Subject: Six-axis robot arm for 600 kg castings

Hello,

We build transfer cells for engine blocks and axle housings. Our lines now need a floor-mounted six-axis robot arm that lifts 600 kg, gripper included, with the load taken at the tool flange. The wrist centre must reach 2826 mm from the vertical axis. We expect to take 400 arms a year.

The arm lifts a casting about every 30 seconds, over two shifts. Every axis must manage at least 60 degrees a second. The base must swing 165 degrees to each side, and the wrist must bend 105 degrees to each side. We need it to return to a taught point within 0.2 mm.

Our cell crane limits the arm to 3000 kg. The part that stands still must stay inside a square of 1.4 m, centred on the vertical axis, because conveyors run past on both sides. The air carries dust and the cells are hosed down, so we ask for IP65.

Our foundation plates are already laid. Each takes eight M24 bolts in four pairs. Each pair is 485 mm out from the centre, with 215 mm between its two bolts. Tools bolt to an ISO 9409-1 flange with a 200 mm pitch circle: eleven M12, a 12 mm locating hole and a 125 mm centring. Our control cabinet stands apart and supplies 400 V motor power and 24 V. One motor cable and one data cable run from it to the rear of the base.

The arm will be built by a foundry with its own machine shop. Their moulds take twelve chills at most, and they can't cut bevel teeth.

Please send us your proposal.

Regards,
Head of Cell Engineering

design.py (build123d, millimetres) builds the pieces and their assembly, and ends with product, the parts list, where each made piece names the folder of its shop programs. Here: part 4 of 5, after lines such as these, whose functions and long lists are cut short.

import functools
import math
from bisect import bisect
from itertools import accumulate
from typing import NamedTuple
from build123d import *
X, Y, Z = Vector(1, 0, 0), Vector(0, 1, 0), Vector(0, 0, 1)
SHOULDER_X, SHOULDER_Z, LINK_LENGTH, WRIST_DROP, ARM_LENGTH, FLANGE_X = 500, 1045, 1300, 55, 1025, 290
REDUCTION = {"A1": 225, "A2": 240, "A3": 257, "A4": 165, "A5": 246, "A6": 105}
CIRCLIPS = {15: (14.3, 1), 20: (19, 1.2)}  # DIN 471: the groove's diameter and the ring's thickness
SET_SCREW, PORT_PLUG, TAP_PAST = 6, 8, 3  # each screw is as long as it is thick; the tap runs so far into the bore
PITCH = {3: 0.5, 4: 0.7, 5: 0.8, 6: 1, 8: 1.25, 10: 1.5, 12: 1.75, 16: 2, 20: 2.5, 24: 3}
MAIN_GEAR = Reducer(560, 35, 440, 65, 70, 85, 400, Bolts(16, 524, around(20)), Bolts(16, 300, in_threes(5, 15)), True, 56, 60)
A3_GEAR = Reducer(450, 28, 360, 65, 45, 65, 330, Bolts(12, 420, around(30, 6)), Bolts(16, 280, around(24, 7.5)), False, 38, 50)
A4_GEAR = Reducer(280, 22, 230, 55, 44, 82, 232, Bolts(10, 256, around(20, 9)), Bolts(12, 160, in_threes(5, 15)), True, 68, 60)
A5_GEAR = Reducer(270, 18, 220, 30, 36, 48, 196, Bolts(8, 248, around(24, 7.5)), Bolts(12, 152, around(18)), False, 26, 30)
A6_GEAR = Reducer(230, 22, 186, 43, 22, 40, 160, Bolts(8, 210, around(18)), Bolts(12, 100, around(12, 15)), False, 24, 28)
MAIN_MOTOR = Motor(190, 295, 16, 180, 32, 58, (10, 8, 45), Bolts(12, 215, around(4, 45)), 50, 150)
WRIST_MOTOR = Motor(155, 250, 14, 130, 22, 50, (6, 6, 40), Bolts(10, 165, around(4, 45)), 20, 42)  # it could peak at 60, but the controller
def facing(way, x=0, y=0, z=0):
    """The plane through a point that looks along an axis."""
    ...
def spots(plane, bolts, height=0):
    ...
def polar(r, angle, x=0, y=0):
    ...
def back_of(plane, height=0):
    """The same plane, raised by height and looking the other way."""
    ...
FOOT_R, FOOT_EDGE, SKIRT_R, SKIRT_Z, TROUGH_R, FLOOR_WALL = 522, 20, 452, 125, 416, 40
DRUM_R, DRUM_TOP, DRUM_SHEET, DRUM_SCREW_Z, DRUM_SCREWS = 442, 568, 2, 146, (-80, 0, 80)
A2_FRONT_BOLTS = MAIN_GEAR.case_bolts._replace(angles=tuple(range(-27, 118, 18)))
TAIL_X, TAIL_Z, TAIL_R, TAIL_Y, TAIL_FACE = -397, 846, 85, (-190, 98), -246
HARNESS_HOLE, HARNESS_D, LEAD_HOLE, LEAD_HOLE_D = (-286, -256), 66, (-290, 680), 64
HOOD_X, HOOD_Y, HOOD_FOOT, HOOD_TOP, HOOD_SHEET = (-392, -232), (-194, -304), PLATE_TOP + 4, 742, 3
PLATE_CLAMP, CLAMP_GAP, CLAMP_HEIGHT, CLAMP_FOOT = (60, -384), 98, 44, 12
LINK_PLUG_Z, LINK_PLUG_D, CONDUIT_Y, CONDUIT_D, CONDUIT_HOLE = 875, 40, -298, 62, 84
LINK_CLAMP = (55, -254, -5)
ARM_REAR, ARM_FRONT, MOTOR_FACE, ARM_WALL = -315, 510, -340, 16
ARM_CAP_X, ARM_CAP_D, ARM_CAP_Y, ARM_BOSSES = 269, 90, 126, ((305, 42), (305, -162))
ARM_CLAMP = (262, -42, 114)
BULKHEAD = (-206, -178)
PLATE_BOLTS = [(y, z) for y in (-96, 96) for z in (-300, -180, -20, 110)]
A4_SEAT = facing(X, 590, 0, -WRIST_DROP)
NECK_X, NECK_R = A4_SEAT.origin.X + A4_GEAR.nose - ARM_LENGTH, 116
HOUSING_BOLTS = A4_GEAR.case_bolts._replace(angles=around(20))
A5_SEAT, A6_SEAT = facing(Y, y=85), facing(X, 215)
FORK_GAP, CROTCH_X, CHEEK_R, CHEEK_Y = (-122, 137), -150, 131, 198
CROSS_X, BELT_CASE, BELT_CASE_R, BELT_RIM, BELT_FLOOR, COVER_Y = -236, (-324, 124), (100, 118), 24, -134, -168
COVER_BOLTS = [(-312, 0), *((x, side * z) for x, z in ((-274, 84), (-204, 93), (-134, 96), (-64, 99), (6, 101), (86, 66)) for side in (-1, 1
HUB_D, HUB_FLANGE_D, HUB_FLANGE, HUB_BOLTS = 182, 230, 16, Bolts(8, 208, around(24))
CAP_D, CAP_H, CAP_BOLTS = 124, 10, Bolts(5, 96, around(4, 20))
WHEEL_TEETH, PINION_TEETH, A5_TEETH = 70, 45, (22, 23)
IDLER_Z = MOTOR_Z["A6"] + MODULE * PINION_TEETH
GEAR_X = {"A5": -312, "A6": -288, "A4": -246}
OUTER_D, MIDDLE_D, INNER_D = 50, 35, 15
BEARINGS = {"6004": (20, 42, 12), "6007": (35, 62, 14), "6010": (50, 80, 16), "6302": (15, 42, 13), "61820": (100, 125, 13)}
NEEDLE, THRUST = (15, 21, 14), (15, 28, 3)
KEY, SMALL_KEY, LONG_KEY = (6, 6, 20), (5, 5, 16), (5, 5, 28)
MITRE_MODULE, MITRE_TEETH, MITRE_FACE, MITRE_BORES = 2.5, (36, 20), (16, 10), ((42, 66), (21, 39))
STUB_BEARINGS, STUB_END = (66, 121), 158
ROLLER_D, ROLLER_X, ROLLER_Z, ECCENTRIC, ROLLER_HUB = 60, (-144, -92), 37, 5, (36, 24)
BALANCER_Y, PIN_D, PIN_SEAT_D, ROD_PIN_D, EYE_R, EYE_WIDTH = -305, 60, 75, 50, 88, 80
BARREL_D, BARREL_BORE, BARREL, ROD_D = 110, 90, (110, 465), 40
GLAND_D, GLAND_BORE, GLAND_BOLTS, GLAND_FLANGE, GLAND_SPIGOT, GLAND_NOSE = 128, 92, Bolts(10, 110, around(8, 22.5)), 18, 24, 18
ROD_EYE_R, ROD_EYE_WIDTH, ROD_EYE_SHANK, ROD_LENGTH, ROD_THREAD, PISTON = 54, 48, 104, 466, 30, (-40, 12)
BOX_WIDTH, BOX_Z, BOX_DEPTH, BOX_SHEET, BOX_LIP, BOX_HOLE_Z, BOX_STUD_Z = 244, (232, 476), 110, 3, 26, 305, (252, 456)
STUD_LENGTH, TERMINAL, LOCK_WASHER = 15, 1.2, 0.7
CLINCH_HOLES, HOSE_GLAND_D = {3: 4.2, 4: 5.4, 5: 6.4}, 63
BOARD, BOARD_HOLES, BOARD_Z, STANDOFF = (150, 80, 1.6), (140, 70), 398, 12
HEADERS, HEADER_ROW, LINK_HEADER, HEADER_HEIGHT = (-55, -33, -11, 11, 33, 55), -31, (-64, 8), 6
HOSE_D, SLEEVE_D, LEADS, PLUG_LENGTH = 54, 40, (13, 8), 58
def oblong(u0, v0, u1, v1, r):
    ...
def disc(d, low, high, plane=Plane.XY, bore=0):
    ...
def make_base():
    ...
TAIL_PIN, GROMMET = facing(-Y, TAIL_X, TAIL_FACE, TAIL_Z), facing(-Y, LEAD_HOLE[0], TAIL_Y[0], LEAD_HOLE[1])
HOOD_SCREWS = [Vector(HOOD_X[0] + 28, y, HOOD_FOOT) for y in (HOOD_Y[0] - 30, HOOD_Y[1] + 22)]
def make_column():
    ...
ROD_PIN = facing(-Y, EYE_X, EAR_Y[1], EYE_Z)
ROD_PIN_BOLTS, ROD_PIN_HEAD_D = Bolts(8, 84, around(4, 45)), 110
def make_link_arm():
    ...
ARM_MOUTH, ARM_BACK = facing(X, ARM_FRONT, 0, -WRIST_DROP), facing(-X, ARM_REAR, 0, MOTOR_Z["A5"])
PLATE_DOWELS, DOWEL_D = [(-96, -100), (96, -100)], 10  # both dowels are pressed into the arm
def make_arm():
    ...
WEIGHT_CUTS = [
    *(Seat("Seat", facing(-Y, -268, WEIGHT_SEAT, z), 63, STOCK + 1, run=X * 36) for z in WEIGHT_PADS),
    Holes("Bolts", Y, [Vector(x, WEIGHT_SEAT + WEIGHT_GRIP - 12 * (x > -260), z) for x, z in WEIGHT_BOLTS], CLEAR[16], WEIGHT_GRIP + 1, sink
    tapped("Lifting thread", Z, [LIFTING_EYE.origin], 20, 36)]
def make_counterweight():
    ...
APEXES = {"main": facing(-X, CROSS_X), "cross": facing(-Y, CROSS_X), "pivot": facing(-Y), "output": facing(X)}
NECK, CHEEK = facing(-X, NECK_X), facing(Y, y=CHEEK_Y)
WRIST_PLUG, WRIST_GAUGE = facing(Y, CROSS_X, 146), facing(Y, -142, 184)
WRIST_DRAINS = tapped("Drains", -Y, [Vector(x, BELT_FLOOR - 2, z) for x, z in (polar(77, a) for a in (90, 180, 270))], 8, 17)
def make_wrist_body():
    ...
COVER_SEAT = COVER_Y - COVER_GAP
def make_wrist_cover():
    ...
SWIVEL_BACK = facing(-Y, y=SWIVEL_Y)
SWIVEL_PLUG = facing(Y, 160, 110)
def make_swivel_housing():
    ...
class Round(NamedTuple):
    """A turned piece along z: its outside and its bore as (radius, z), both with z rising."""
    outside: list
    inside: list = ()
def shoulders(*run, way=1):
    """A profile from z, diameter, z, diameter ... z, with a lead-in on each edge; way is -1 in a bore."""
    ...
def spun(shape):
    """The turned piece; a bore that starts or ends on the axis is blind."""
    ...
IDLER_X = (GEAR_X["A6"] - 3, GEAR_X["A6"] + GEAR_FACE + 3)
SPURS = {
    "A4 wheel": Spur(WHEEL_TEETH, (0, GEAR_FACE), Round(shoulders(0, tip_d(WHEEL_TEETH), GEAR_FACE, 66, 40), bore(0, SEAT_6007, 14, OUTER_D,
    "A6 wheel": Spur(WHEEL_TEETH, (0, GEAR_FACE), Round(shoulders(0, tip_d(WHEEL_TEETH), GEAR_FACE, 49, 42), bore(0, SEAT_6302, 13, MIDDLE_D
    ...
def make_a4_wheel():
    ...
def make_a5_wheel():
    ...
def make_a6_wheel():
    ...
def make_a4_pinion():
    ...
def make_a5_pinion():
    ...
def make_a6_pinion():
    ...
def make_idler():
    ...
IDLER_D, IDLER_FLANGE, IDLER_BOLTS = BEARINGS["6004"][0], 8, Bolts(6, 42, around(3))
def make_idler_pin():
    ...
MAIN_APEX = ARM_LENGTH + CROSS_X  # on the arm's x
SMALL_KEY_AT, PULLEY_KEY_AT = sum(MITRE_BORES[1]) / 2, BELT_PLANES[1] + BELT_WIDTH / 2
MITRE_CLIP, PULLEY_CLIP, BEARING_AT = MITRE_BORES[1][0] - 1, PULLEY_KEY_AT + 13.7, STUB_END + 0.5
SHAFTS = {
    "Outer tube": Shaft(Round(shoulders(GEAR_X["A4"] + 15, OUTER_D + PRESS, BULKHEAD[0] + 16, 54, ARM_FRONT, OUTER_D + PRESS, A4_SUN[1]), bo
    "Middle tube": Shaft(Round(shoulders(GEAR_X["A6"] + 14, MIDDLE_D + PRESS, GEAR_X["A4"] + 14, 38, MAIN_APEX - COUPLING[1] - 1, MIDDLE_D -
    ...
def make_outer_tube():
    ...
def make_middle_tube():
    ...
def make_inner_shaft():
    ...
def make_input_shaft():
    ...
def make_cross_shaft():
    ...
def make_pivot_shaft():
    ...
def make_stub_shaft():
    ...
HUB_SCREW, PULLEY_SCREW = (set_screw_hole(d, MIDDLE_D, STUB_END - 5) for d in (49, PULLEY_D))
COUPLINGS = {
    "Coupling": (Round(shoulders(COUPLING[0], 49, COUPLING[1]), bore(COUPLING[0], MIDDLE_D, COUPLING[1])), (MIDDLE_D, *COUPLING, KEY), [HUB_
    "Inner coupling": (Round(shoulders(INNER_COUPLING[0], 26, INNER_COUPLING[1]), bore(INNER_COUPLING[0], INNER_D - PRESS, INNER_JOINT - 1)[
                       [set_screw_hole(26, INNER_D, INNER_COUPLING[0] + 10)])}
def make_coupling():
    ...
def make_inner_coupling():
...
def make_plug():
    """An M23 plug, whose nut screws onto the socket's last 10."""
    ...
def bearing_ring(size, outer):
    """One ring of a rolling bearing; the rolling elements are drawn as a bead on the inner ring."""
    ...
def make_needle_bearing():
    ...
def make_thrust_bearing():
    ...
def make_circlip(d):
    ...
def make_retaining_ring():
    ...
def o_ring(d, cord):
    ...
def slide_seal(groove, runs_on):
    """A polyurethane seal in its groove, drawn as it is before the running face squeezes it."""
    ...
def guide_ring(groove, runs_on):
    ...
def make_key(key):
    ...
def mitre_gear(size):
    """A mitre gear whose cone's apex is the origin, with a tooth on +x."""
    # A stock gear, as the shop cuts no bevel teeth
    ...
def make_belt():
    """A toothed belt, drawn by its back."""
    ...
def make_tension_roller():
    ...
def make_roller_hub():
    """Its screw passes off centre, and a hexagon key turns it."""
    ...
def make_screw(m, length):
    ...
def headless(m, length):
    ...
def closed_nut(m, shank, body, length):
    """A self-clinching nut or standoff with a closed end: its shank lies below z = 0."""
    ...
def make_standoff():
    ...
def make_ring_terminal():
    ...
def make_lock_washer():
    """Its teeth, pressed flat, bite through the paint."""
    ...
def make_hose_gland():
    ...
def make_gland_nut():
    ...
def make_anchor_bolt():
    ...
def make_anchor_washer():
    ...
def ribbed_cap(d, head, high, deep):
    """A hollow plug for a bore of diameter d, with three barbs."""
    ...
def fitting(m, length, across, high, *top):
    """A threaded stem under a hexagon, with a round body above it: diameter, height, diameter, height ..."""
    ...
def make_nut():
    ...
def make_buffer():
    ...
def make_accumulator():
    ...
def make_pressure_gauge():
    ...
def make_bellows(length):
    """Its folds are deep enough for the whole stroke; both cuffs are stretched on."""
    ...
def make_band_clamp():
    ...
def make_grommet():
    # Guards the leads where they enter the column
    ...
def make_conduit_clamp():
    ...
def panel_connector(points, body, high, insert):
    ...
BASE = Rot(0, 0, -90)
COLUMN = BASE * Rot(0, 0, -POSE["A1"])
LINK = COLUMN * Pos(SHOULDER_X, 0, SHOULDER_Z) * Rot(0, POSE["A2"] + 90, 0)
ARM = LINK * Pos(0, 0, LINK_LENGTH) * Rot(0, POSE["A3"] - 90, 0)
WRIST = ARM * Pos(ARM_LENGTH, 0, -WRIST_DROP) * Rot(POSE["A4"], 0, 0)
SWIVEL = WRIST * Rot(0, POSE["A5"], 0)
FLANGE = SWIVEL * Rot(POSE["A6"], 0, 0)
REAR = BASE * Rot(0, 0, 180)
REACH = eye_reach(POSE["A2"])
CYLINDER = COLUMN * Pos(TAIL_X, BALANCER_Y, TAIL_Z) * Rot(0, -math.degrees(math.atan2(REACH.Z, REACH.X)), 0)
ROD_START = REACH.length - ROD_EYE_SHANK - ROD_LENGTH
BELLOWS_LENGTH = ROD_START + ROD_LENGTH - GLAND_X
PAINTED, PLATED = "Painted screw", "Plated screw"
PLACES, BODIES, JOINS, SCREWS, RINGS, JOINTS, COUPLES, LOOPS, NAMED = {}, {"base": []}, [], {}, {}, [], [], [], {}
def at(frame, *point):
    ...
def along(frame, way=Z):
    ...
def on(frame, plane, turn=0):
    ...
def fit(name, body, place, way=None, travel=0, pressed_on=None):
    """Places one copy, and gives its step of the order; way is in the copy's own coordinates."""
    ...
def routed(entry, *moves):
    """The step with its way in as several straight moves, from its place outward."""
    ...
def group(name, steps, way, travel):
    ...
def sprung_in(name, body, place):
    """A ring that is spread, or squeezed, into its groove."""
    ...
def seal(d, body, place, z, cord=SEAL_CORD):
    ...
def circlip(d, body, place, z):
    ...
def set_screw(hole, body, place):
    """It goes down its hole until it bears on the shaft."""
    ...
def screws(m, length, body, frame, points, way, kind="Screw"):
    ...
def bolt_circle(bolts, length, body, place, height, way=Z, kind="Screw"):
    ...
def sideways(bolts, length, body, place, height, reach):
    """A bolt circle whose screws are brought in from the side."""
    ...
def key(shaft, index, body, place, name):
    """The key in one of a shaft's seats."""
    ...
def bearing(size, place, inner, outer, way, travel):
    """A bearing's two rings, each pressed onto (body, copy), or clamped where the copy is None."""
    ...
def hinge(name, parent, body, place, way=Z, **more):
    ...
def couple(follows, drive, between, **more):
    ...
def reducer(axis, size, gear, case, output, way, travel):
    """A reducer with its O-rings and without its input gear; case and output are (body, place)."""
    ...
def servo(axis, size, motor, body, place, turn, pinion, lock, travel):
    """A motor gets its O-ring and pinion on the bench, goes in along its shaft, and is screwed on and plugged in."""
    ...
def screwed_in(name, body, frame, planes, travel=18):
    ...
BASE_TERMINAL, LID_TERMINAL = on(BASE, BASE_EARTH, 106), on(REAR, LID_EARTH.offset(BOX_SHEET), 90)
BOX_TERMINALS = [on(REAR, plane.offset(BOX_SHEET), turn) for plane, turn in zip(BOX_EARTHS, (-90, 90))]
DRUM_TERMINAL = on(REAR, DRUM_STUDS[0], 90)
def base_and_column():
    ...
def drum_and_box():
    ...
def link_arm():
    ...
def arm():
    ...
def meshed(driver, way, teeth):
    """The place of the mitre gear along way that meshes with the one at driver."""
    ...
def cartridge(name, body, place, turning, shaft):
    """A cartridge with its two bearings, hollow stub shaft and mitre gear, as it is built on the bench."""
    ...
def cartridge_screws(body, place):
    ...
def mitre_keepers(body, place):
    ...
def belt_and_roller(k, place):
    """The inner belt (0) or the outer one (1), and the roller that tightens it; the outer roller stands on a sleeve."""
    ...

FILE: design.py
def wrist():
    shafts = on(ARM, facing(X, 0, 0, -WRIST_DROP))
    wheel, small_wheel = shafts * Rot(0, 0, 90 + 180 / WHEEL_TEETH), shafts * Rot(0, 0, 270 + 180 / A5_TEETH[1])
    turned_back = Pos(0, 0, MAIN_APEX) * Rot(180, 0, 0)
    seat = {name: on(SWIVEL if name == "output" else WRIST, plane) for name, plane in APEXES.items()}
    side = along(seat["cross"])
    stub = {"main": wheel * turned_back, "pivot": seat["pivot"]}
    stub.update(cross=meshed(stub["main"], side, MITRE_TEETH[0]), output=meshed(stub["pivot"], along(seat["output"]), MITRE_TEETH[0]))
    inner = {"main": small_wheel * turned_back, "pivot": seat["pivot"]}
    inner["cross"] = meshed(inner["main"], side, MITRE_TEETH[1])

    a5_case, a5_output, a6_case, a6_output = on(SWIVEL, A5_SEAT), on(WRIST, A5_SEAT), on(SWIVEL, A6_SEAT), on(FLANGE, A6_SEAT)
    swivel = [fit("Swivel housing", "swivel", SWIVEL),
              *group("output cartridge", cartridge("output", "swivel", seat["output"], "A6 input", stub["output"]) + [fit("A6 reducer input gear", "A6 input", stub["output"], Z, 30, NAMED["Stub shaft"]), set_screw(HUB_SCREW, "A6 input", stub["output"])], along(seat["output"]), 200),
              cartridge_screws("swivel", seat["output"]), *reducer("A6", "A6", A6_GEAR, ("swivel", a6_case), ("flange", a6_output), Z, 60), bolt_circle(A6_GEAR.case_bolts, 35, "swivel", a6_case, A6_GEAR.flange),
              fit("Tool flange", "flange", on(FLANGE, facing(X)), Z, 30), bolt_circle(A6_GEAR.output_bolts, 30, "flange", on(FLANGE, facing(X)), TOOL_FLOOR),
              *reducer("A5", "A5", A5_GEAR, ("swivel", a5_case), ("wrist", a5_output), Z, 70), bolt_circle(A5_GEAR.case_bolts, 30, "swivel", a5_case, A5_GEAR.flange, kind=PAINTED),
              bearing("61820", on(SWIVEL, back_of(SWIVEL_BACK)), ("wrist", None), ("swivel", NAMED["Swivel housing"]), -Z, 20), *screwed_in("Screw plug", "swivel", SWIVEL, [SWIVEL_PLUG])]
    support = swivel[-2]["put"][0]
    cheek = on(WRIST, facing(Y))
    steps = [fit("Wrist body", "wrist", WRIST), *screwed_in("Port plug", "wrist", WRIST, [facing(-Y, *p) for p in WRIST_DRAINS.points], 45), *group("swivel", swivel, along(WRIST, X), 290),
             fit("A5 hub", "wrist", cheek, Z, 70), bolt_circle(A5_GEAR.output_bolts, 70, "wrist", cheek, CHEEK_Y - 13, kind=PAINTED), bolt_circle(HUB_BOLTS, 20, "wrist", cheek, CHEEK_Y - 9, kind=PAINTED),
             fit("A5 cap", "wrist", on(WRIST, CHEEK), Z, 10), bolt_circle(CAP_BOLTS, 12, "wrist", on(WRIST, CHEEK), CAP_H - 5.5, kind=PAINTED),
             *screwed_in("Screw plug", "wrist", WRIST, [WRIST_PLUG]), *screwed_in("Gauge cartridge", "wrist", WRIST, [WRIST_GAUGE])]

    main = cartridge("main", "wrist", seat["main"], "A6 main", stub["main"]) + [fit("Needle bearing", "A6 main", stub["main"] * Pos(0, 0, STUB_END - NEEDLE[2] - 1), Z, 17, NAMED["Stub shaft"])]
    shaft = [fit("Input shaft", "A5 main", inner["main"]), key("Input shaft", 0, "A5 main", inner["main"], NAMED["Input shaft"]), fit("Small mitre gear", "A5 main", inner["main"], -Z, 30, NAMED["Input shaft"]), *mitre_keepers("A5 main", inner["main"])]
    main += [*group("input shaft", shaft, along(seat["main"], -Z), 170), key("Input shaft", 1, "A5 main", inner["main"], NAMED["Input shaft"]),
             fit("Inner coupling", "A5 main", inner["main"], Z, 30, NAMED["Input shaft"]), set_screw(*COUPLINGS["Inner coupling"][2], "A5 main", inner["main"]),
             fit("Coupling", "A6 main", stub["main"], Z, 70, NAMED["Stub shaft"]), set_screw(HUB_SCREW, "A6 main", stub["main"])]
    NAMED["main small mitre"] = NAMED["Small mitre gear"]
    steps += [*group("main cartridge", main, along(seat["main"]), 130), cartridge_screws("wrist", seat["main"])]
    hinge("A6 main", "wrist", "A6 main", seat["main"])
    hinge("A5 main", "wrist", "A5 main", seat["main"])

    for name, piece, gear in (("cross", "Cross shaft", "Small mitre gear"), ("pivot", "Pivot shaft", "A5 reducer input gear")):
        hollow, solid = f"A6 {name}", f"A5 {name}"
        bench = cartridge(name, "wrist", seat[name], hollow, stub[name]) + [fit("A6 pulley", hollow, stub[name], Z, 30, NAMED["Stub shaft"]), set_screw(PULLEY_SCREW, hollow, stub[name])]
        shaft = [fit(piece, solid, inner[name]), key(piece, 0, solid, inner[name], NAMED[piece]), fit(gear, solid, inner[name], -Z, 30, NAMED[piece])]
        shaft += mitre_keepers(solid, inner[name]) if name == "cross" else [set_screw(INPUT_SCREWS["A5"], solid, inner[name])]
        bench += group(f"{name} shaft", shaft, -side, 190) + [circlip(INNER_D, solid, inner[name], z) for z in SHAFTS[piece].clips if z == BEARING_AT - 1]
        bench += [bearing("6302", seat[name] * Pos(0, 0, BEARING_AT), (solid, NAMED[piece]), (hollow, NAMED["A6 pulley"]), Z, 45), key(piece, 1, solid, inner[name], NAMED[piece])]
        steps += [*group(f"{name} cartridge", bench, side, 260), cartridge_screws("wrist", seat[name])]
        NAMED.update({f"{name} A6 pulley": NAMED["A6 pulley"], f"{name} gear": NAMED[gear]})
        hinge(hollow, "wrist" if name == "cross" else "swivel", hollow, seat[name])
        hinge(solid, "wrist" if name == "cross" else "swivel", solid, seat[name])
    JOINS.append([support, NAMED["Cartridge"], "press"])
    steps += belt_and_roller(0, seat["pivot"])
    for name in ("cross", "pivot"):
        steps += [fit("A5 pulley", f"A5 {name}", inner[name] * Pos(0, 0, PULLEY_KEY_AT), Z, 32, NAMED[f"{name.title()} shaft"]), circlip(INNER_D, f"A5 {name}", inner[name], PULLEY_CLIP)]
    steps += [*belt_and_roller(1, seat["pivot"]),
              fit("Cover gasket", "wrist", on(WRIST, facing(-Y, y=COVER_Y)), Z, 40), fit("Wrist cover", "wrist", WRIST, -Y, 40), screws(6, 20, "wrist", WRIST, [Vector(x, COVER_SEAT - 8, z) for x, z in COVER_BOLTS], -Y, PAINTED)]
    a4_case, a4_output = on(ARM, A4_SEAT), on(WRIST, facing(X, NECK_X - A4_GEAR.nose))
    steps += [*reducer("A4", "A4", A4_GEAR, ("arm", a4_case), ("wrist", a4_output), -Z, 130), bolt_circle(A4_GEAR.output_bolts, 140, "wrist", a4_output, reducer_levels(A4_GEAR)[1], -Z)]

    outer = [fit("Wrist housing", "arm", on(ARM, ARM_MOUTH)), *screwed_in("Port plug", "arm", on(ARM, ARM_MOUTH), A4_PORTS),
             fit("Outer tube", "A4 tube", wheel, -Z, 60), bearing("6010", on(ARM, ARM_MOUTH), ("A4 tube", NAMED["Outer tube"]), ("arm", NAMED["Wrist housing"]), Z, 85),
             routed(key("Outer tube", 1, "A4 tube", wheel, NAMED["Outer tube"]), along(wheel, X * 8), along(wheel, Z * 80)), fit("A4 reducer input gear", "A4 tube", wheel, Z, 70, NAMED["Outer tube"])]
    for piece, body, place in (("Inner shaft", "A5 shaft", small_wheel), ("Middle tube", "A6 tube", wheel)):
        steps += group(piece.lower(), [fit(piece, body, place), key(piece, 1, body, place, NAMED[piece])], along(shafts, -Z), 1000)
    order = [*group("outer tube", outer, along(shafts), 780), bolt_circle(HOUSING_BOLTS, 90, "arm", on(ARM, ARM_MOUTH), HOUSING_LENGTH - 11),
             *group("wrist", steps, along(shafts), 940), *sideways(A4_GEAR.case_bolts, 45, "arm", a4_case, A4_GEAR.flange, 100)]
    order.append(bearing("6010", shafts * Pos(0, 0, BULKHEAD[0]), ("A4 tube", NAMED["Outer tube"]), ("arm", NAMED["Arm"]), -Z, 130))
    for axis, body, piece, place, size, host in (("A4", "A4 tube", "Outer tube", wheel, None, None), ("A6", "A6 tube", "Middle tube", wheel, "6007", "A4"), ("A5", "A5 shaft", "Inner shaft", small_wheel, "6302", "A6")):
        if size:
            order.append(bearing(size, shafts * Pos(0, 0, GEAR_X[host]), (body, NAMED[piece]), (f"{host} tube", NAMED[f"{host} wheel"]), -Z, 100))
            LOOPS.append({"between": [f"{axis} main", body], "at": at(place, SHAFTS[piece].d / 2, 0, SHAFTS[piece].keys[1]), "axis": along(shafts)})
        order += [key(piece, 0, body, place, NAMED[piece]), fit(f"{axis} wheel", body, place * Pos(0, 0, GEAR_X[axis]), -Z, 120, NAMED[piece]), *(circlip(INNER_D, body, place, z) for z in SHAFTS[piece].clips)]
        hinge(body, "arm", body, shafts * Pos(0, 0, GEAR_X[axis]))
    hinge("A6 input", "swivel", "A6 input", seat["output"])

    idler = on(ARM, facing(X, 0, 0, IDLER_Z))
    plate = [fit("Motor plate", "arm", ARM), fit("Idler pin", "arm", idler, Z, 20), bolt_circle(IDLER_BOLTS, 20, "arm", idler, ARM_REAR + IDLER_FLANGE)]
    order += [fit("Dowel", "arm", on(ARM, facing(X, ARM_REAR - 15, y, z)), -Z, 20, NAMED["Arm"]) for y, z in PLATE_DOWELS]
    gear = [fit("Idler", "idler", idler * Pos(0, 0, IDLER_X[0]) * Rot(0, 0, 90))]
    gear += [bearing("6004", idler * Pos(0, 0, IDLER_X[0] + z), ("arm", NAMED["Idler pin"]), ("idler", NAMED["Idler"]), way, 15) for z, way in ((0, -Z), (14, Z))]
    order += [*group("motor plate", plate + group("idler", gear, along(idler), 32) + [circlip(IDLER_D, "arm", idler, IDLER_X[1])], along(idler, -Z), 60), screws(12, 35, "arm", ARM, [Vector(MOTOR_FACE + 13, y, z) for y, z in PLATE_BOLTS], -X),
              *screwed_in("Screw plug", "arm", ARM, PLATE_PORTS)]
    hinge("idler", "arm", "idler", idler * Pos(0, 0, IDLER_X[0]))
    for axis, turn in (("A5", 90), ("A4", 270), ("A6", 90)):
        order += servo(axis, "Wrist", WRIST_MOTOR, "arm", on(ARM, WRIST_MOTORS[axis]), turn, f"{axis} pinion", *SPURS[f"{axis} pinion"].cuts, 130)
    order += [fit("Counterweight", "arm", ARM, Y, 140), *(screws(16, 50 - 10 * (p.X > -260), "arm", ARM, [p], Y) for p in WEIGHT_CUTS[2].points)]

    spur = -WHEEL_TEETH / PINION_TEETH
    couple("A4 tube", "A4", [NAMED["A4 reducer input gear"], NAMED["A4 planet"]], ratio=REDUCTION["A4"], unit=True)
    couple("A4 rotor", "A4 tube", [NAMED["A4 pinion"], NAMED["A4 wheel"]], ratio=spur)
    couple("A5 pivot", "A5", [NAMED["pivot gear"], NAMED["A5 planet"]], ratio=REDUCTION["A5"], unit=True)
    couple("A5 cross", "A5 pivot", ["A5 pulley-1", "A5 pulley-2"], belt="Toothed belt-2")
    couple("A5 main", "A5 cross", [NAMED["main small mitre"], NAMED["cross gear"]], ratio=-1)
    couple("A5 rotor", "A5 shaft", [NAMED["A5 pinion"], NAMED["A5 wheel"]], ratio=-A5_TEETH[1] / A5_TEETH[0])
    couple("A6 input", "A6", [NAMED["A6 reducer input gear"], NAMED["A6 planet"]], ratio=REDUCTION["A6"], unit=True)
    couple("A6 pivot", "A6 input", [NAMED["pivot mitre"], NAMED["output mitre"]], ratio=-1)
    couple("A6 cross", "A6 pivot", [NAMED["cross A6 pulley"], NAMED["pivot A6 pulley"]], belt="Toothed belt-1")
    couple("A6 main", "A6 cross", [NAMED["main mitre"], NAMED["cross mitre"]], ratio=-1)
    couple("idler", "A6 tube", [NAMED["Idler"], NAMED["A6 wheel"]], ratio=spur)
    couple("A6 rotor", "idler", [NAMED["A6 pinion"], NAMED["Idler"]], ratio=-1)
    return order


def counterbalance():
    axis, tail, pin = on(CYLINDER, facing(X)), on(COLUMN, TAIL_PIN), on(LINK, ROD_PIN)
    rod, gland, eye = axis * Pos(0, 0, ROD_START), axis * Pos(0, 0, GLAND_X), CYLINDER * Pos(REACH.length, 0, 0)
    ring = lambda name, body, place, groove: sprung_in(name, body, place * Pos(0, 0, sum(groove[1:]) / 2))
    piston = [fit("Piston", "rod", rod), seal(ROD_D, "rod", rod, sum(SOCKET_GROOVE[1:]) / 2), *(ring(name, "rod", rod, groove) for name, groove in zip(("Piston seal", "Piston guide"), PISTON_GROOVES)),
              fit("Piston rod", "rod", rod, Z, ROD_ENDS + PISTON[1] + 2)]
    head = [fit("Gland", "cylinder", gland), seal(GLAND_GROOVE[0], "cylinder", gland, sum(GLAND_GROOVE[1:]) / 2), *(ring(name, "cylinder", gland, groove) for name, groove in zip(("Rod seal", "Rod guide"), GLAND_GROOVES))]
    bench = [fit("Barrel", "cylinder", axis), fit("Barrel end", "cylinder", axis, -Z, 20), fit("Rear eye", "cylinder", on(CYLINDER, facing(-Y)), -X, 20), fit("Manifold", "cylinder", CYLINDER, X, 40),
             *group("piston", piston, along(axis), 400), *group("gland", head, along(axis), 230), bolt_circle(GLAND_BOLTS, 35, "cylinder", gland, GLAND_FLANGE),
             fit("Bellows", "cylinder", gland, Z, 170, NAMED["Gland"]), sprung_in("Band clamp", "cylinder", gland * Pos(0, 0, BELLOWS_AT + 0.5)),
             fit("Rod eye", "rod", eye, X, ROD_ENDS + 2), set_screw(ROD_EYE_CUTS[-1], "rod", eye), *screwed_in("Breather", "cylinder", axis, [BREATHER]),
             fit("Inner eye seal", "cylinder", on(tail, back_of(Plane.XY, EYE_AT - EYE_WIDTH / 2 + EYE_SEALS[0][2] + 1)), Z, 12, NAMED["Rear eye"]),
             *screwed_in("Accumulator", "cylinder", CYLINDER, ACCUMULATOR_PORTS), *screwed_in("Filling valve", "cylinder", CYLINDER, VALVE_PORTS[::2]), *screwed_in("Bursting disc", "cylinder", CYLINDER, VALVE_PORTS[1:2]),
             *screwed_in("Pressure gauge", "cylinder", CYLINDER, [GAUGE_PORT]), *screwed_in("Grease nipple", "cylinder", CYLINDER, [facing(Z, z=EYE_R - 2)]),
             bearing("GE50", pin * Pos(0, 0, ROD_EYE_AT - ROD_BEARING[2] / 2), ("link", None), ("rod", NAMED["Rod eye"]), Z, 50), fit("Pin spacer", "link", pin, -Z, 20)]
    JOINS.extend([f"{a}-1", f"{b}-1", "weld"] for a, b in (("Barrel", "Barrel end"), ("Barrel end", "Rear eye"), ("Barrel", "Manifold")))  # MAG: a V weld between the barrel and its end, and two fillet welds, 6 thick
    JOINS.append([NAMED["Band clamp"], NAMED["Bellows"], "clamp"])
    return [*group("counterbalance", bench, along(CYLINDER, -X), 170), fit("Rod pin", "link", pin, Z, 170), bolt_circle(ROD_PIN_BOLTS, 20, "link", pin, 6),
            fit("Tail pin", "column", tail, Z, 180, NAMED["Column"]), bearing("22212", tail * Pos(0, 0, JOURNAL[0]), ("column", NAMED["Tail pin"]), ("cylinder", NAMED["Rear eye"]), Z, 70),
            sprung_in("Retaining ring", "cylinder", tail * Pos(0, 0, JOURNAL[1])), fit("Outer eye seal", "cylinder", tail * Pos(0, 0, EYE_AT + EYE_WIDTH / 2 - EYE_SEALS[1][2] - 1), Z, 16, NAMED["Rear eye"]),
            fit("Pin cap", "column", tail, Z, 40), screws(16, 50, "column", tail, [Z * (EYE_AT + EYE_WIDTH / 2 - 2)], Z),
            fit("Grommet", "column", on(COLUMN, GROMMET), Z, 24, NAMED["Column"]), fit("Cable hood", "column", COLUMN, -Y, 130), screws(8, 16, "column", COLUMN, [p + Z * HOOD_SHEET for p in HOOD_SCREWS], Z)]


def cable(d, *legs, finish="black rubber"):
    """A cable through legs (body, frame, (point, direction), ...), in each frame's coordinates."""
    return {"d": d, "finish": finish, "through": [[body, at(frame, *point), along(frame, Vector(way).normalized())] for body, frame, *stations in legs for point, way in stations]}


def into(body, socket):
    """The last leg of a lead, into the back of the plug on that socket."""
    return body, socket, ((0, 0, PLUG_LENGTH + 12), -Z), ((0, 0, PLUG_LENGTH), -Z)


def round_base(r, z, angles, way):
    return [((*polar(r, a), z), (*polar(way, a + 90), 0)) for a in angles]

def harness():
    """The hose that rolls round A1 in a U, the conduit up the link arm, the sleeve along the arm, and the leads at their ends."""
    # Each lead runs unbroken through hose, conduit and sleeve, and is drawn only where it leaves them
    start, hood, fan, clamp_z = Vector(DRUM_R + 14, 0, BOX_HOLE_Z), Vector(-236, -342, 640), Vector(-178, 168, 40), HOOD_FOOT + CLAMP_HEIGHT
    link_clamp, arm_clamp = Vector(LINK_CLAMP) - Y * CLAMP_HEIGHT, Vector(ARM_CLAMP) + Z * CLAMP_HEIGHT
    cables = [
        cable(HOSE_D, ("base", REAR, (start, -X), ((DRUM_R - 30, 0, BOX_HOLE_Z), -X), ((262, -160, 285), (-0.3, -1, -0.25))), ("base", BASE, *round_base(380, FLOOR_WALL + HOSE_D / 2 + 1, (75, 45, 15, -15, -45, -65), -1), ((*polar(368, -98), 262), Z)),
              ("column", COLUMN, *round_base(370, 470, (0, 45, 90, 135, 175), 1), ((*HARNESS_HOLE, 586), (0.53, -0.63, 0.57)), (hood, (0.55, -0.8, 0.1)))),
        cable(CONDUIT_D, ("column", COLUMN, (hood, (0.55, -0.8, 0.1)), ((-100, -412, 632), X), ((*PLATE_CLAMP, clamp_z), X), ((300, -362, 662), (1, 0.17, 0.22))),
              ("link", LINK, (link_clamp - Z * 90, Z), (link_clamp, Z), ((0, CONDUIT_Y, 500), Z), ((0, CONDUIT_Y, LINK_LENGTH - 140), Z)),
              ("arm", ARM, ((120, -338, 110), (0.85, 0.1, 0.55)), (arm_clamp - Y * 50, Y), (arm_clamp + Y * 22, Y))),
        cable(SLEEVE_D, ("arm", ARM, (arm_clamp + Y * 22, Y), ((136, 106, 160), -X), ((-48, 134, 168), (-1, 0.15, 0)), (fan, -Z)))]
    for k, (axis, d) in enumerate((axis, d) for axis in ("A4", "A5", "A6", "A3") for d in LEADS):
        strand, socket = Vector(*polar(13, 45 * k)), NAMED[f"{axis} sockets"][k % 2]
        z = (ARM.inverse() * socket).position.Z
        way = [((-170, 230, -150 - 22 * (k % 2)), Y)] if axis == "A3" else [((-262, 172 + strand.Y, -50 - 18 * k), (-1, 0, -0.25)), ((-372, 132, max(min(z, 20), -206)), (-1, -0.6, 0) if abs(z + 90) < 130 else (-0.7, -0.6, math.copysign(0.6, z)))]
        cables.append(cable(d, ("arm", ARM, (fan + strand, -Z), *way), into("arm", socket)))
    for k, (axis, d) in enumerate((axis, d) for axis in ("A1", "A2") for d in LEADS):
        strand = Vector(*polar(16, 90 * k + 45))
        hole = Vector(LEAD_HOLE[0] + strand.X, TAIL_Y[0] + 10, LEAD_HOLE[1] + strand.Y)
        way = [((-256 + strand.X, -118, 810), Z)] if axis == "A1" else [((-150, 140 + strand.X, 690 + strand.Y), (1, 0.6, 0)), ((250, 190 + strand.X, 760 + strand.Y), (1, 0, 0.5))]
        cables.append(cable(d, ("column", COLUMN, ((hole.X + 4, HARNESS_HOLE[1] - 6, 606), Z), (hole, Y), *way), into("column", NAMED[f"{axis} sockets"][k % 2])))
    top = DRUM_R + STANDOFF + BOARD[2] + HEADER_HEIGHT
    pins, tail = MOTOR_PORT.origin - X * 14, [((x, 0, LOCK_WASHER + 4.2), -X) for x in (40, 28)]
    cables += [cable(LEADS[0], ("base", REAR, (pins + Z * 18 * (k - 2.5), -X), (start + Vector(0, *polar(LEADS[0] + 0.5, a)), -X))) for k, a in enumerate((270, 330, 210, 30, 150, 90))]
    cables += [cable(6, ("base", REAR, (pins + Vector(0, 12, -50), -X)), ("base", BOX_TERMINALS[0], *tail), finish="green rubber")]
    cables += [cable(6, ("base", first, *((point, -way) for point, way in tail[::-1])), *slack, ("base", second, *tail), finish="green rubber")
               for first, slack, second in ((DRUM_TERMINAL, [("base", REAR, ((*polar(DRUM_R - 10, 6), 180), (-0.1, 1, -0.3)))], BASE_TERMINAL), (LID_TERMINAL, [("base", REAR, ((DRUM_R + 78, -96, 330), -Z), ((DRUM_R + 84, -44, 276), Y), ((DRUM_R + 70, -18, 258), (-0.6, 0, -0.8)))], BOX_TERMINALS[1]))]
    cables += [cable(4, ("base", REAR, ((top, y, BOARD_Z + HEADER_ROW), X), ((top + 22, y * 0.7, BOARD_Z - 54), -Z), (start + Vector(0, y * 0.2, 22), -X))) for y in HEADERS]
    return cables + [cable(6, ("base", REAR, (DATA_PORT.origin - X * 14, -X), ((top, LINK_HEADER[0], BOARD_Z + LINK_HEADER[1]), -X)))]


def placed(name, piece):
    return [place * piece for place in PLACES[name]]


if __name__ == "__main__":
    ORDER = [*base_and_column(), *link_arm(), *arm(), *wrist(), *counterbalance(), *drum_and_box()]
    assembly = Compound(children=[
        *placed("Base", make_base()),  # Base
        *placed("Anchor washer", make_anchor_washer()),  # Anchor washer
        *placed("Anchor bolt", make_anchor_bolt()),  # Anchor bolt
        *placed("Lock washer", make_lock_washer()),  # Lock washer
        *placed("Ring terminal", make_ring_terminal()),  # Ring terminal
        *placed("Plated screw M6x12", make_screw(6, 12)),  # Plated screw M6x12
        *placed("Main reducer case", reducer_case(MAIN_GEAR)),  # Main reducer case
        *placed("Main reducer carrier", reducer_carrier(MAIN_GEAR)),  # Main reducer carrier
        *placed("Main reducer disc", cycloid_disc(MAIN_GEAR)),  # Main reducer disc
        *placed("Main reducer crank", reducer_crank(MAIN_GEAR)),  # Main reducer crank
        *placed("Main reducer bearing", reducer_bearing(MAIN_GEAR)),  # Main reducer bearing
        *placed("Main reducer seal", reducer_seal(MAIN_GEAR)),  # Main reducer seal
        *placed("O-ring 435x3", o_ring(435, 3)),  # O-ring 435x3
        *placed("O-ring 262x3", o_ring(262, 3)),  # O-ring 262x3
        *placed("O-ring 332x3", o_ring(332, 3)),  # O-ring 332x3
        *placed("Screw M16x150", make_screw(16, 150)),  # Screw M16x150
        *placed("Column", make_column()),  # Column
        *placed("Screw M16x60", make_screw(16, 60)),  # Screw M16x60
        *placed("Screw plug", fitting(18, 10, 22, 7)),  # Screw plug
        *placed("Main motor housing", motor_housing(MAIN_MOTOR)),  # Main motor housing
        *placed("Main motor cover", motor_cover(MAIN_MOTOR)),  # Main motor cover
        *placed("Main motor stator", motor_stator(MAIN_MOTOR)),  # Main motor stator
        *placed("Main motor brake", motor_brake(MAIN_MOTOR)),  # Main motor brake
        *placed("Main motor resolver", motor_resolver(MAIN_MOTOR)),  # Main motor resolver
        *placed("Main motor bearing", motor_bearing(MAIN_MOTOR)),  # Main motor bearing
        *placed("Main motor rotor", motor_rotor(MAIN_MOTOR)),  # Main motor rotor
        *placed("O-ring 180x1.5", o_ring(180, 1.5)),  # O-ring 180x1.5
        *placed("Main reducer input gear", input_gear("Main")),  # Main reducer input gear
        *placed("Set screw", headless(SET_SCREW, SET_SCREW)),  # Set screw
        *placed("Screw M12x35", make_screw(12, 35)),  # Screw M12x35
        *placed("Motor plug", make_plug()),  # Motor plug
        *placed("Buffer", make_buffer()),  # Buffer
        *placed("Gauge cartridge", fitting(12, 12, 17, 6, 14, 22)),  # Gauge cartridge
        *placed("Conduit clamp", make_conduit_clamp()),  # Conduit clamp
        *placed("Screw M8x25", make_screw(8, 25)),  # Screw M8x25
        *placed("Link arm", make_link_arm()),  # Link arm
        *placed("Link plug", ribbed_cap(LINK_PLUG_D, 46, 3, 12)),  # Link plug
        *placed("Painted screw M16x50", make_screw(16, 50)),  # Painted screw M16x50
        *placed("Painted screw M16x60", make_screw(16, 60)),  # Painted screw M16x60
        *placed("Arm", make_arm()),  # Arm
        *placed("Shaft seal", shaft_seal(40, 52, 7)),  # Shaft seal
        *placed("A3 reducer case", reducer_case(A3_GEAR)),  # A3 reducer case
        *placed("A3 reducer carrier", reducer_carrier(A3_GEAR)),  # A3 reducer carrier
        *placed("A3 reducer disc", cycloid_disc(A3_GEAR)),  # A3 reducer disc
        *placed("A3 reducer crank", reducer_crank(A3_GEAR)),  # A3 reducer crank
        *placed("A3 reducer bearing", reducer_bearing(A3_GEAR)),  # A3 reducer bearing
        *placed("A3 reducer seal", reducer_seal(A3_GEAR)),  # A3 reducer seal
        *placed("O-ring 355x3", o_ring(355, 3)),  # O-ring 355x3
        *placed("Painted screw M12x50", make_screw(12, 50)),  # Painted screw M12x50
        *placed("Port plug", headless(PORT_PLUG, PORT_PLUG)),  # Port plug
        *placed("Arm cap", ribbed_cap(ARM_CAP_D, 102, 4, 12)),  # Arm cap
        *placed("A3 reducer input gear", input_gear("A3")),  # A3 reducer input gear
        *placed("Swivel housing", make_swivel_housing()),  # Swivel housing
        *placed("Stub shaft", make_stub_shaft()),  # Stub shaft
        *placed("Cartridge", make_cartridge()),  # Cartridge
        *placed("O-ring 95x3", o_ring(95, 3)),  # O-ring 95x3
        *placed("Bearing 6007 inner ring", bearing_ring(BEARINGS["6007"], False)),  # Bearing 6007 inner ring
        *placed("Bearing 6007 outer ring", bearing_ring(BEARINGS["6007"], True)),  # Bearing 6007 outer ring
        *placed("Key 6x6x20", make_key(KEY)),  # Key 6x6x20
        *placed("Large mitre gear", mitre_gear(0)),  # Large mitre gear
        *placed("A6 reducer input gear", input_gear("A6")),  # A6 reducer input gear
        *placed("Screw M6x16", make_screw(6, 16)),  # Screw M6x16
        *placed("A6 reducer case", reducer_case(A6_GEAR)),  # A6 reducer case
        *placed("A6 reducer carrier", reducer_carrier(A6_GEAR)),  # A6 reducer carrier
        *placed("A6 reducer disc", cycloid_disc(A6_GEAR)),  # A6 reducer disc
        *placed("A6 reducer crank", reducer_crank(A6_GEAR)),  # A6 reducer crank
        *placed("A6 reducer bearing", reducer_bearing(A6_GEAR)),  # A6 reducer bearing
        *placed("A6 reducer seal", reducer_seal(A6_GEAR)),  # A6 reducer seal
        *placed("O-ring 181x3", o_ring(181, 3)),  # O-ring 181x3
        *placed("Screw M8x35", make_screw(8, 35)),  # Screw M8x35
        *placed("Tool flange", make_tool_flange()),  # Tool flange
        *placed("Screw M12x30", make_screw(12, 30)),  # Screw M12x30
        *placed("A5 reducer case", reducer_case(A5_GEAR)),  # A5 reducer case
        *placed("A5 reducer carrier", reducer_carrier(A5_GEAR)),  # A5 reducer carrier
        *placed("A5 reducer disc", cycloid_disc(A5_GEAR)),  # A5 reducer disc
        *placed("A5 reducer crank", reducer_crank(A5_GEAR)),  # A5 reducer crank
        *placed("A5 reducer bearing", reducer_bearing(A5_GEAR)),  # A5 reducer bearing
        *placed("A5 reducer seal", reducer_seal(A5_GEAR)),  # A5 reducer seal
        *placed("O-ring 215x3", o_ring(215, 3)),  # O-ring 215x3
        *placed("Painted screw M8x30", make_screw(8, 30)),  # Painted screw M8x30
        *placed("Bearing 61820 inner ring", bearing_ring(BEARINGS["61820"], False)),  # Bearing 61820 inner ring
        *placed("Bearing 61820 outer ring", bearing_ring(BEARINGS["61820"], True)),  # Bearing 61820 outer ring
        *placed("Wrist body", make_wrist_body()),  # Wrist body
        *placed("A5 hub", make_a5_hub()),  # A5 hub
        *placed("Painted screw M12x70", make_screw(12, 70)),  # Painted screw M12x70
        *placed("Painted screw M8x20", make_screw(8, 20)),  # Painted screw M8x20
        *placed("A5 cap", make_a5_cap()),  # A5 cap
        *placed("Painted screw M5x12", make_screw(5, 12)),  # Painted screw M5x12
        *placed("Needle bearing", make_needle_bearing()),  # Needle bearing
        *placed("Input shaft", make_input_shaft()),  # Input shaft
        *placed("Key 5x5x16", make_key(SMALL_KEY)),  # Key 5x5x16
        *placed("Key 5x5x28", make_key(LONG_KEY)),  # Key 5x5x28
        *placed("Small mitre gear", mitre_gear(1)),  # Small mitre gear
        *placed("Circlip 15", make_circlip(INNER_D)),  # Circlip 15
        *placed("Thrust bearing", make_thrust_bearing()),  # Thrust bearing
        *placed("Inner coupling", make_inner_coupling()),  # Inner coupling
        *placed("Coupling", make_coupling()),  # Coupling
        *placed("A6 pulley", make_a6_pulley()),  # A6 pulley
        *placed("Cross shaft", make_cross_shaft()),  # Cross shaft
        *placed("Bearing 6302 inner ring", bearing_ring(BEARINGS["6302"], False)),  # Bearing 6302 inner ring
        *placed("Bearing 6302 outer ring", bearing_ring(BEARINGS["6302"], True)),  # Bearing 6302 outer ring
        *placed("Pivot shaft", make_pivot_shaft()),  # Pivot shaft
        *placed("A5 reducer input gear", input_gear("A5")),  # A5 reducer input gear
        *placed("Toothed belt", make_belt()),  # Toothed belt
        *placed("Roller hub", make_roller_hub()),  # Roller hub
        *placed("Tension roller", make_tension_roller()),  # Tension roller
        *placed("A5 pulley", make_a5_pulley()),  # A5 pulley
        *placed("Roller sleeve", disc(18, 0, ROLLER_HUB[1], bore=8.4)),  # Roller sleeve
        *placed("Screw M8x60", make_screw(8, 60)),  # Screw M8x60
        *placed("Cover gasket", make_cover_gasket()),  # Cover gasket
        *placed("Wrist cover", make_wrist_cover()),  # Wrist cover
        *placed("Painted screw M6x20", make_screw(6, 20)),  # Painted screw M6x20
        *placed("A4 reducer case", reducer_case(A4_GEAR)),  # A4 reducer case
        *placed("A4 reducer carrier", reducer_carrier(A4_GEAR)),  # A4 reducer carrier
        *placed("A4 reducer disc", cycloid_disc(A4_GEAR)),  # A4 reducer disc
        *placed("A4 reducer crank", reducer_crank(A4_GEAR)),  # A4 reducer crank
        *placed("A4 reducer bearing", reducer_bearing(A4_GEAR)),  # A4 reducer bearing
        *placed("A4 reducer seal", reducer_seal(A4_GEAR)),  # A4 reducer seal
        *placed("O-ring 225x3", o_ring(225, 3)),  # O-ring 225x3
        *placed("O-ring 192x3", o_ring(192, 3)),  # O-ring 192x3
        *placed("Screw M12x140", make_screw(12, 140)),  # Screw M12x140
        *placed("Wrist housing", make_wrist_housing()),  # Wrist housing
        *placed("Outer tube", make_outer_tube()),  # Outer tube
        *placed("Bearing 6010 inner ring", bearing_ring(BEARINGS["6010"], False)),  # Bearing 6010 inner ring
        *placed("Bearing 6010 outer ring", bearing_ring(BEARINGS["6010"], True)),  # Bearing 6010 outer ring
        *placed("A4 reducer input gear", input_gear("A4")),  # A4 reducer input gear
        *placed("Inner shaft", make_inner_shaft()),  # Inner shaft
        *placed("Middle tube", make_middle_tube()),  # Middle tube
        *placed("Screw M10x90", make_screw(10, 90)),  # Screw M10x90
        *placed("Screw M10x45", make_screw(10, 45)),  # Screw M10x45
        *placed("A4 wheel", make_a4_wheel()),  # A4 wheel
        *placed("A6 wheel", make_a6_wheel()),  # A6 wheel
        *placed("A5 wheel", make_a5_wheel()),  # A5 wheel
        *placed("Motor plate", make_motor_plate()),  # Motor plate
        *placed("Idler pin", make_idler_pin()),  # Idler pin
        *placed("Screw M6x20", make_screw(6, 20)),  # Screw M6x20
        *placed("Dowel", spun(Round(shoulders(0, DOWEL_D, 30)))),  # Dowel
        *placed("Idler", make_idler()),  # Idler
        *placed("Bearing 6004 inner ring", bearing_ring(BEARINGS["6004"], False)),  # Bearing 6004 inner ring
        *placed("Bearing 6004 outer ring", bearing_ring(BEARINGS["6004"], True)),  # Bearing 6004 outer ring
        *placed("Circlip 20", make_circlip(IDLER_D)),  # Circlip 20
        *placed("Wrist motor housing", motor_housing(WRIST_MOTOR)),  # Wrist motor housing
        *placed("Wrist motor cover", motor_cover(WRIST_MOTOR)),  # Wrist motor cover
        *placed("Wrist motor stator", motor_stator(WRIST_MOTOR)),  # Wrist motor stator
        *placed("Wrist motor brake", motor_brake(WRIST_MOTOR)),  # Wrist motor brake
        *placed("Wrist motor resolver", motor_resolver(WRIST_MOTOR)),  # Wrist motor resolver
        *placed("Wrist motor bearing", motor_bearing(WRIST_MOTOR)),  # Wrist motor bearing
        *placed("Wrist motor rotor", motor_rotor(WRIST_MOTOR)),  # Wrist motor rotor
        *placed("O-ring 130x1.5", o_ring(130, 1.5)),  # O-ring 130x1.5
        *placed("A5 pinion", make_a5_pinion()),  # A5 pinion
        *placed("Screw M10x30", make_screw(10, 30)),  # Screw M10x30
        *placed("A4 pinion", make_a4_pinion()),  # A4 pinion
        *placed("A6 pinion", make_a6_pinion()),  # A6 pinion
        *placed("Counterweight", make_counterweight()),  # Counterweight
        *placed("Screw M16x50", make_screw(16, 50)),  # Screw M16x50
        *placed("Screw M16x40", make_screw(16, 40)),  # Screw M16x40
        *placed("Piston", make_piston()),  # Piston
        *placed("O-ring 40x3", o_ring(40, 3)),  # O-ring 40x3
        *placed("Piston seal", slide_seal(PISTON_GROOVES[0], BARREL_BORE)),  # Piston seal
        *placed("Piston guide", guide_ring(PISTON_GROOVES[1], BARREL_BORE)),  # Piston guide
        *placed("Piston rod", make_piston_rod()),  # Piston rod
        *placed("Gland", make_gland()),  # Gland
        *placed("O-ring 87x3", o_ring(87, 3)),  # O-ring 87x3
        *placed("Rod seal", slide_seal(GLAND_GROOVES[0], ROD_D)),  # Rod seal
        *placed("Rod guide", guide_ring(GLAND_GROOVES[1], ROD_D)),  # Rod guide
        *placed("Barrel", make_barrel()),  # Barrel
        *placed("Barrel end", make_barrel_end()),  # Barrel end
        *placed("Rear eye", make_rear_eye()),  # Rear eye
        *placed("Manifold", make_manifold()),  # Manifold
        *placed("Screw M10x35", make_screw(10, 35)),  # Screw M10x35
        *placed("Bellows", make_bellows(BELLOWS_LENGTH)),  # Bellows
        *placed("Band clamp", make_band_clamp()),  # Band clamp
        *placed("Rod eye", make_rod_eye()),  # Rod eye
        *placed("Breather", headless(10, 8)),  # Breather
        *placed("Inner eye seal", shaft_seal(*EYE_SEALS[0])),  # Inner eye seal
        *placed("Accumulator", make_accumulator()),  # Accumulator
        *placed("Filling valve", fitting(18, 12, 24, 10, 16, 26, 21, 42)),  # Filling valve
        *placed("Bursting disc", fitting(18, 12, 24, 10, 20, 24)),  # Bursting disc
        *placed("Pressure gauge", make_pressure_gauge()),  # Pressure gauge
        *placed("Grease nipple", fitting(10, 8, 11, 6, 5, 12, 7, 18)),  # Grease nipple
        *placed("Bearing GE50 inner ring", bearing_ring(ROD_BEARING, False)),  # Bearing GE50 inner ring
        *placed("Bearing GE50 outer ring", bearing_ring(ROD_BEARING, True)),  # Bearing GE50 outer ring
        *placed("Pin spacer", make_pin_spacer()),  # Pin spacer
        *placed("Rod pin", make_rod_pin()),  # Rod pin
        *placed("Screw M8x20", make_screw(8, 20)),  # Screw M8x20
        *placed("Tail pin", make_tail_pin()),  # Tail pin
        *placed("Bearing 22212 inner ring", bearing_ring(EYE_BEARING, False)),  # Bearing 22212 inner ring
        *placed("Bearing 22212 outer ring", bearing_ring(EYE_BEARING, True)),  # Bearing 22212 outer ring
        *placed("Retaining ring", make_retaining_ring()),  # Retaining ring
        *placed("Outer eye seal", shaft_seal(*EYE_SEALS[1])),  # Outer eye seal
        *placed("Pin cap", make_pin_cap()),  # Pin cap
        *placed("Grommet", make_grommet()),  # Grommet
        *placed("Cable hood", make_cable_hood()),  # Cable hood
        *placed("Screw M8x16", make_screw(8, 16)),  # Screw M8x16
        *placed("Connector box", make_connector_box()),  # Connector box
        *placed("Standoff", make_standoff()),  # Standoff
        *placed("Stud", spun(Round([(3, 0), (3, STUD_LENGTH - 0.6), (2.4, STUD_LENGTH)]))),  # Stud
        *placed("Closed nut M5", closed_nut(5, 0.9, 10, 12)),  # Closed nut M5
        *placed("Box side", make_box_side()),  # Box side
        *placed("Hose gland", make_hose_gland()),  # Hose gland
        *placed("Gland nut", make_gland_nut()),  # Gland nut
        *placed("Rear drum", make_rear_drum()),  # Rear drum
        *placed("Nut M6", make_nut()),  # Nut M6
        *placed("Resolver board", make_resolver_board()),  # Resolver board
        *placed("Screw M3x8", make_screw(3, 8)),  # Screw M3x8
        *placed("Box lid", make_box_lid()),  # Box lid
        *placed("Closed nut M4", closed_nut(4, 0.9, 8, 8)),  # Closed nut M4
        *placed("Lid gasket", make_lid_gasket()),  # Lid gasket
        *placed("Motor connector", panel_connector(MOTOR_PORT_SCREWS, oblong(-21, -58, 21, 58, 6), 46, oblong(-17, -55, 17, 55, 3))),  # Motor connector
        *placed("Screw M4x12", make_screw(4, 12)),  # Screw M4x12
        *placed("Data connector", panel_connector(DATA_PORT_SCREWS, oblong(-15, -15, 15, 15, 15), 34, oblong(-12, -12, 12, 12, 12))),  # Data connector
        *placed("Screw M5x16", make_screw(5, 16)),  # Screw M5x16
        *placed("Front drum", make_front_drum()),  # Front drum
    ])

    ORANGE, BLACK, STEEL = "#e8701f paint", "#1b1b1d paint", "steel"

    def made(material, finish, *names, **more):
        return {name: {"folder": name.lower().replace(" ", "_"), "material": material, "finish": finish, **more} for name in names}

    def thread(male, d, pitch, start, end):
        return {"male": male, "d": d, "pitch": pitch, "from": start, "to": end}

    def stem(name, d, pitch, length, finish, grams, **more):
        return {"bought": name, "finish": finish, "grams": grams, "threads": [thread(True, d, pitch, (0, 0, 0), (0, 0, -length))], **more}

    def reducer_pieces(size, gear, name, finish, grams):
        bolts = gear.output_bolts
        threads = {"case": [thread(False, 16, 2, p, p + Z * gear.flange) for p in spots(Plane.XY, A2_FRONT_BOLTS)] * (gear is MAIN_GEAR),
                   "carrier": [thread(False, bolts.m, PITCH[bolts.m], p, p - Z * 2 * bolts.m) for p in spots(Plane.XY, bolts, gear.nose)] * (not gear.through),
                   "input gear": [thread(False, SET_SCREW, 1, hole.points[0], hole.points[0] - hole.way * (hole.depth - TAP_PAST)) for hole in [INPUT_SCREWS.get(size)] if hole]}
        finishes = {"case": finish, "carrier": finish, "disc": STEEL, "crank": "blackened steel", "bearing": STEEL, "seal": "black rubber", "input gear": "blackened steel"}
        return {f"{size} reducer {part}": {"bought": name, "finish": look, "grams": g, **({"threads": threads[part]} if threads.get(part) else {}), **({"material": "rubber FKM"} if part == "seal" else {})} for (part, look), g in zip(finishes.items(), grams)}

    def motor_pieces(size, motor, name, grams):
        finishes = {"housing": BLACK, "cover": BLACK, "stator": "copper", "rotor": STEEL, "brake": "zinc steel", "resolver": "brass", "bearing": STEEL}
        sockets = [thread(True, 23, 1, mouth.origin, mouth.origin - mouth.z_dir * 12) for mouth in motor_sockets(motor)]
        return {f"{size} motor {part}": {"bought": name, "finish": look, "grams": g, **({"threads": sockets} if part == "cover" else {})} for (part, look), g in zip(finishes.items(), grams)}

    # A ball bearing whose rings are both pressed is bought with the greater clearance that the two fits take up
    BEARING_NAMES = {"6004": ("ball bearing 6004-2RS C4 20x42x12", 68), "6007": ("ball bearing 6007-2RS C4 35x62x14", 155), "6010": ("ball bearing 6010-2RS C3 50x80x16", 260), "6302": ("ball bearing 6302-2RS C3 15x42x13", 82),
                     "61820": ("ball bearing 61820-2RS 100x125x13", 310), "22212": ("spherical roller bearing 22212 60x110x28", 1150), "GE50": ("maintenance-free spherical plain bearing GE50-UK-2RS 50x75x35", 530)}
    PIECES = {
        **made("ductile iron", ORANGE, "Base", "Column", "Link arm", "Wrist body", "Swivel housing"), **made("aluminium A356", ORANGE, "Arm", "Wrist cover"), **made("cast steel", "#26262a paint", "Counterweight"),
        **made("aluminium 6061-T6", ORANGE, "Motor plate", "Wrist housing", "A5 cap"), **made("steel C45", ORANGE, "A5 hub"), **made("alloy steel 42CrMo4", "blackened steel", "Tool flange", "Tail pin", "Rod pin"),
        **made("case-hardening steel 16MnCr5", STEEL, *SPURS), **made("steel C45", STEEL, "Outer tube", "Middle tube", "Inner shaft", "Stub shaft", *COUPLINGS, "Cartridge", "Idler pin"),
        **made("hardened shaft steel", STEEL, "Input shaft", "Cross shaft", "Pivot shaft"), **made("steel C45", "blackened steel", *PULLEYS, "Pin cap", "Pin spacer"),
        **made("structural steel S355", BLACK, "Barrel", "Barrel end", "Rear eye", "Manifold"), **made("steel C45", BLACK, "Gland"),
        **made("steel C45", STEEL, "Piston", threads=[thread(False, ROD_THREAD, 2, (0, 0, PISTON[0]), (0, 0, 0))]), **made("steel C45", BLACK, "Rod eye", threads=[thread(False, ROD_THREAD, 2, (-ROD_EYE_SHANK, 0, 0), (46 - ROD_EYE_SHANK, 0, 0))]),
        **made("alloy steel 42CrMo4", "chrome", "Piston rod", threads=[thread(True, ROD_THREAD, 2, (0, 0, end + way * ROD_RELIEF), (0, 0, end + way * ROD_ENDS)) for end, way in ((0, -1), (ROD_LENGTH, 1))]),
        **made("steel DC01", BLACK, "Front drum", "Rear drum", "Box side", *STRIPS), **made("rubber NBR", "black rubber", "Cover gasket"), **made("foam", "black rubber", "Lid gasket"), **made("FR4", "green", "Resolver board"),
        **reducer_pieces("Main", MAIN_GEAR, "cycloidal reducer 14.7 kNm, 225:1 or 240:1 by its input stage", ORANGE, (56000, 67000, 10600, 2300, 5500, 250, 680)),
        **reducer_pieces("A3", A3_GEAR, "cycloidal reducer 11 kNm 257:1", ORANGE, (28900, 43500, 5300, 1340, 3000, 160, 1900)),
        **reducer_pieces("A4", A4_GEAR, "hollow cycloidal reducer 4.4 kNm 165:1", ORANGE, (9300, 17900, 1680, 310, 1100, 80, 280)),
        **reducer_pieces("A5", A5_GEAR, "cycloidal reducer 4.4 kNm 246:1", ORANGE, (6400, 9500, 1220, 270, 650, 55, 60)),
        **reducer_pieces("A6", A6_GEAR, "cycloidal reducer 2.8 kNm 105:1", ORANGE, (4900, 7450, 760, 210, 450, 40, 325)),
        **motor_pieces("Main", MAIN_MOTOR, "AC servo motor 400 V 9 kW, 50 Nm at standstill, with 24 V brake, resolver and PTC thermal protector", (8500, 1900, 13500, 6800, 3100, 350, 350)),
        **motor_pieces("Wrist", WRIST_MOTOR, "AC servo motor 400 V 5 kW, 20 Nm at standstill, with 24 V brake, resolver and PTC thermal protector", (4700, 1200, 6400, 3200, 2100, 350, 180)),
        **{f"Bearing {size} {ring} ring": {"bought": name, "finish": STEEL, "grams": grams / 2} for size, (name, grams) in BEARING_NAMES.items() for ring in ("inner", "outer")},
        **{name: {"bought": f"ISO4762 M{m}x{length}", "finish": {PAINTED: ORANGE, PLATED: "zinc steel"}.get(kind, "blackened steel")} for name, (m, length, kind) in SCREWS.items()},
        **{f"Key {size}": {"bought": f"parallel key DIN 6885 A {size}", "finish": STEEL, "grams": grams} for size, grams in (("6x6x20", 5), ("5x5x16", 3), ("5x5x28", 5))},
        "Needle bearing": {"bought": "sealed needle roller bearing HK1514-RS 15x21x14", "finish": STEEL, "grams": 12},
        "Thrust bearing": {"bought": "needle thrust bearing AXK1528 with washer 15x28x3", "finish": STEEL, "grams": 7},
        **{f"Circlip {d}": {"bought": f"circlip DIN 471 {d}x{thick}", "finish": "blackened steel", "grams": 1} for d, (_, thick) in CIRCLIPS.items()},
        "Retaining ring": {"bought": "light internal circlip 110x1", "finish": "blackened steel", "grams": 10, "flexible": True},
        "Large mitre gear": {"bought": "hardened mitre gear module 2.5, 36 teeth", "finish": STEEL, "grams": 620}, "Small mitre gear": {"bought": "hardened mitre gear module 2.5, 20 teeth", "finish": STEEL, "grams": 140},
        "Toothed belt": {"bought": "high-torque toothed belt HTD 776-8M-20", "material": "rubber CR", "finish": "#c9a227 rubber", "grams": 87},
        **{name: {"bought": "flanged tension roller 60x24 on a sealed ball bearing with an eccentric hub", "finish": STEEL, "grams": grams} for name, grams in (("Tension roller", 220), ("Roller hub", 170))},
        "Roller sleeve": {"bought": "steel spacer sleeve 8.4x18x24", "finish": "zinc steel", "grams": 37},
        **{name: {"bought": "radial shaft seal {}x{}x{}".format(*size), "material": "rubber FKM", "finish": "black rubber", "grams": grams} for name, size, grams in (("Shaft seal", (40, 52, 7), 10), ("Inner eye seal", EYE_SEALS[0], 32), ("Outer eye seal", EYE_SEALS[1], 85))},
        **{name: {"bought": f"{name.lower()} {size}, 400 bar", "material": "TPU", "finish": "blue plastic", "grams": grams} for name, size, grams in (("Piston seal", "90x79x4.2", 7), ("Rod seal", "40x51x4.2", 4))},
        **{name: {"bought": f"slit guide ring {size}", "material": "PTFE", "finish": "brown plastic", "grams": grams, "flexible": True} for name, size, grams in (("Piston guide", "90x87x9.5", 12), ("Rod guide", "40x43x9.5", 6))},
        **{name: {"bought": size} for name, size in RINGS.items()},
        "Set screw": {"bought": f"ISO4026 M{SET_SCREW}x{SET_SCREW}"}, "Port plug": {"bought": f"ISO4026 M{PORT_PLUG}x{PORT_PLUG}"}, "Dowel": {"bought": "ISO2338 10x30"}, "Nut M6": {"bought": "ISO4032 M6"}, "Stud": {"bought": f"STUD M6x{STUD_LENGTH}"},
        **{name: {"bought": f"blind self-clinching {kind}", "finish": "zinc steel", "grams": grams, "threads": [thread(False, m, PITCH[m], (0, 0, low), (0, 0, high))]}
           for name, kind, m, low, high, grams in (("Standoff", f"standoff M3x{STANDOFF}", 3, STANDOFF - 8, STANDOFF, 1), ("Closed nut M4", "nut M4", 4, -0.9, 6.5, 2), ("Closed nut M5", "nut M5", 5, -0.9, 10.5, 6))},
        "Ring terminal": {"bought": "ring terminal M6, 16 mm2", "finish": "zinc steel", "grams": 7}, "Lock washer": {"bought": "serrated lock washer DIN 6798 A 6.4", "finish": "zinc steel", "grams": 0.3},
        "Hose gland": stem("sealing conduit gland M63 for NW 48", HOSE_GLAND_D, 1.5, -14, "black plastic", 95, material="PA6"),
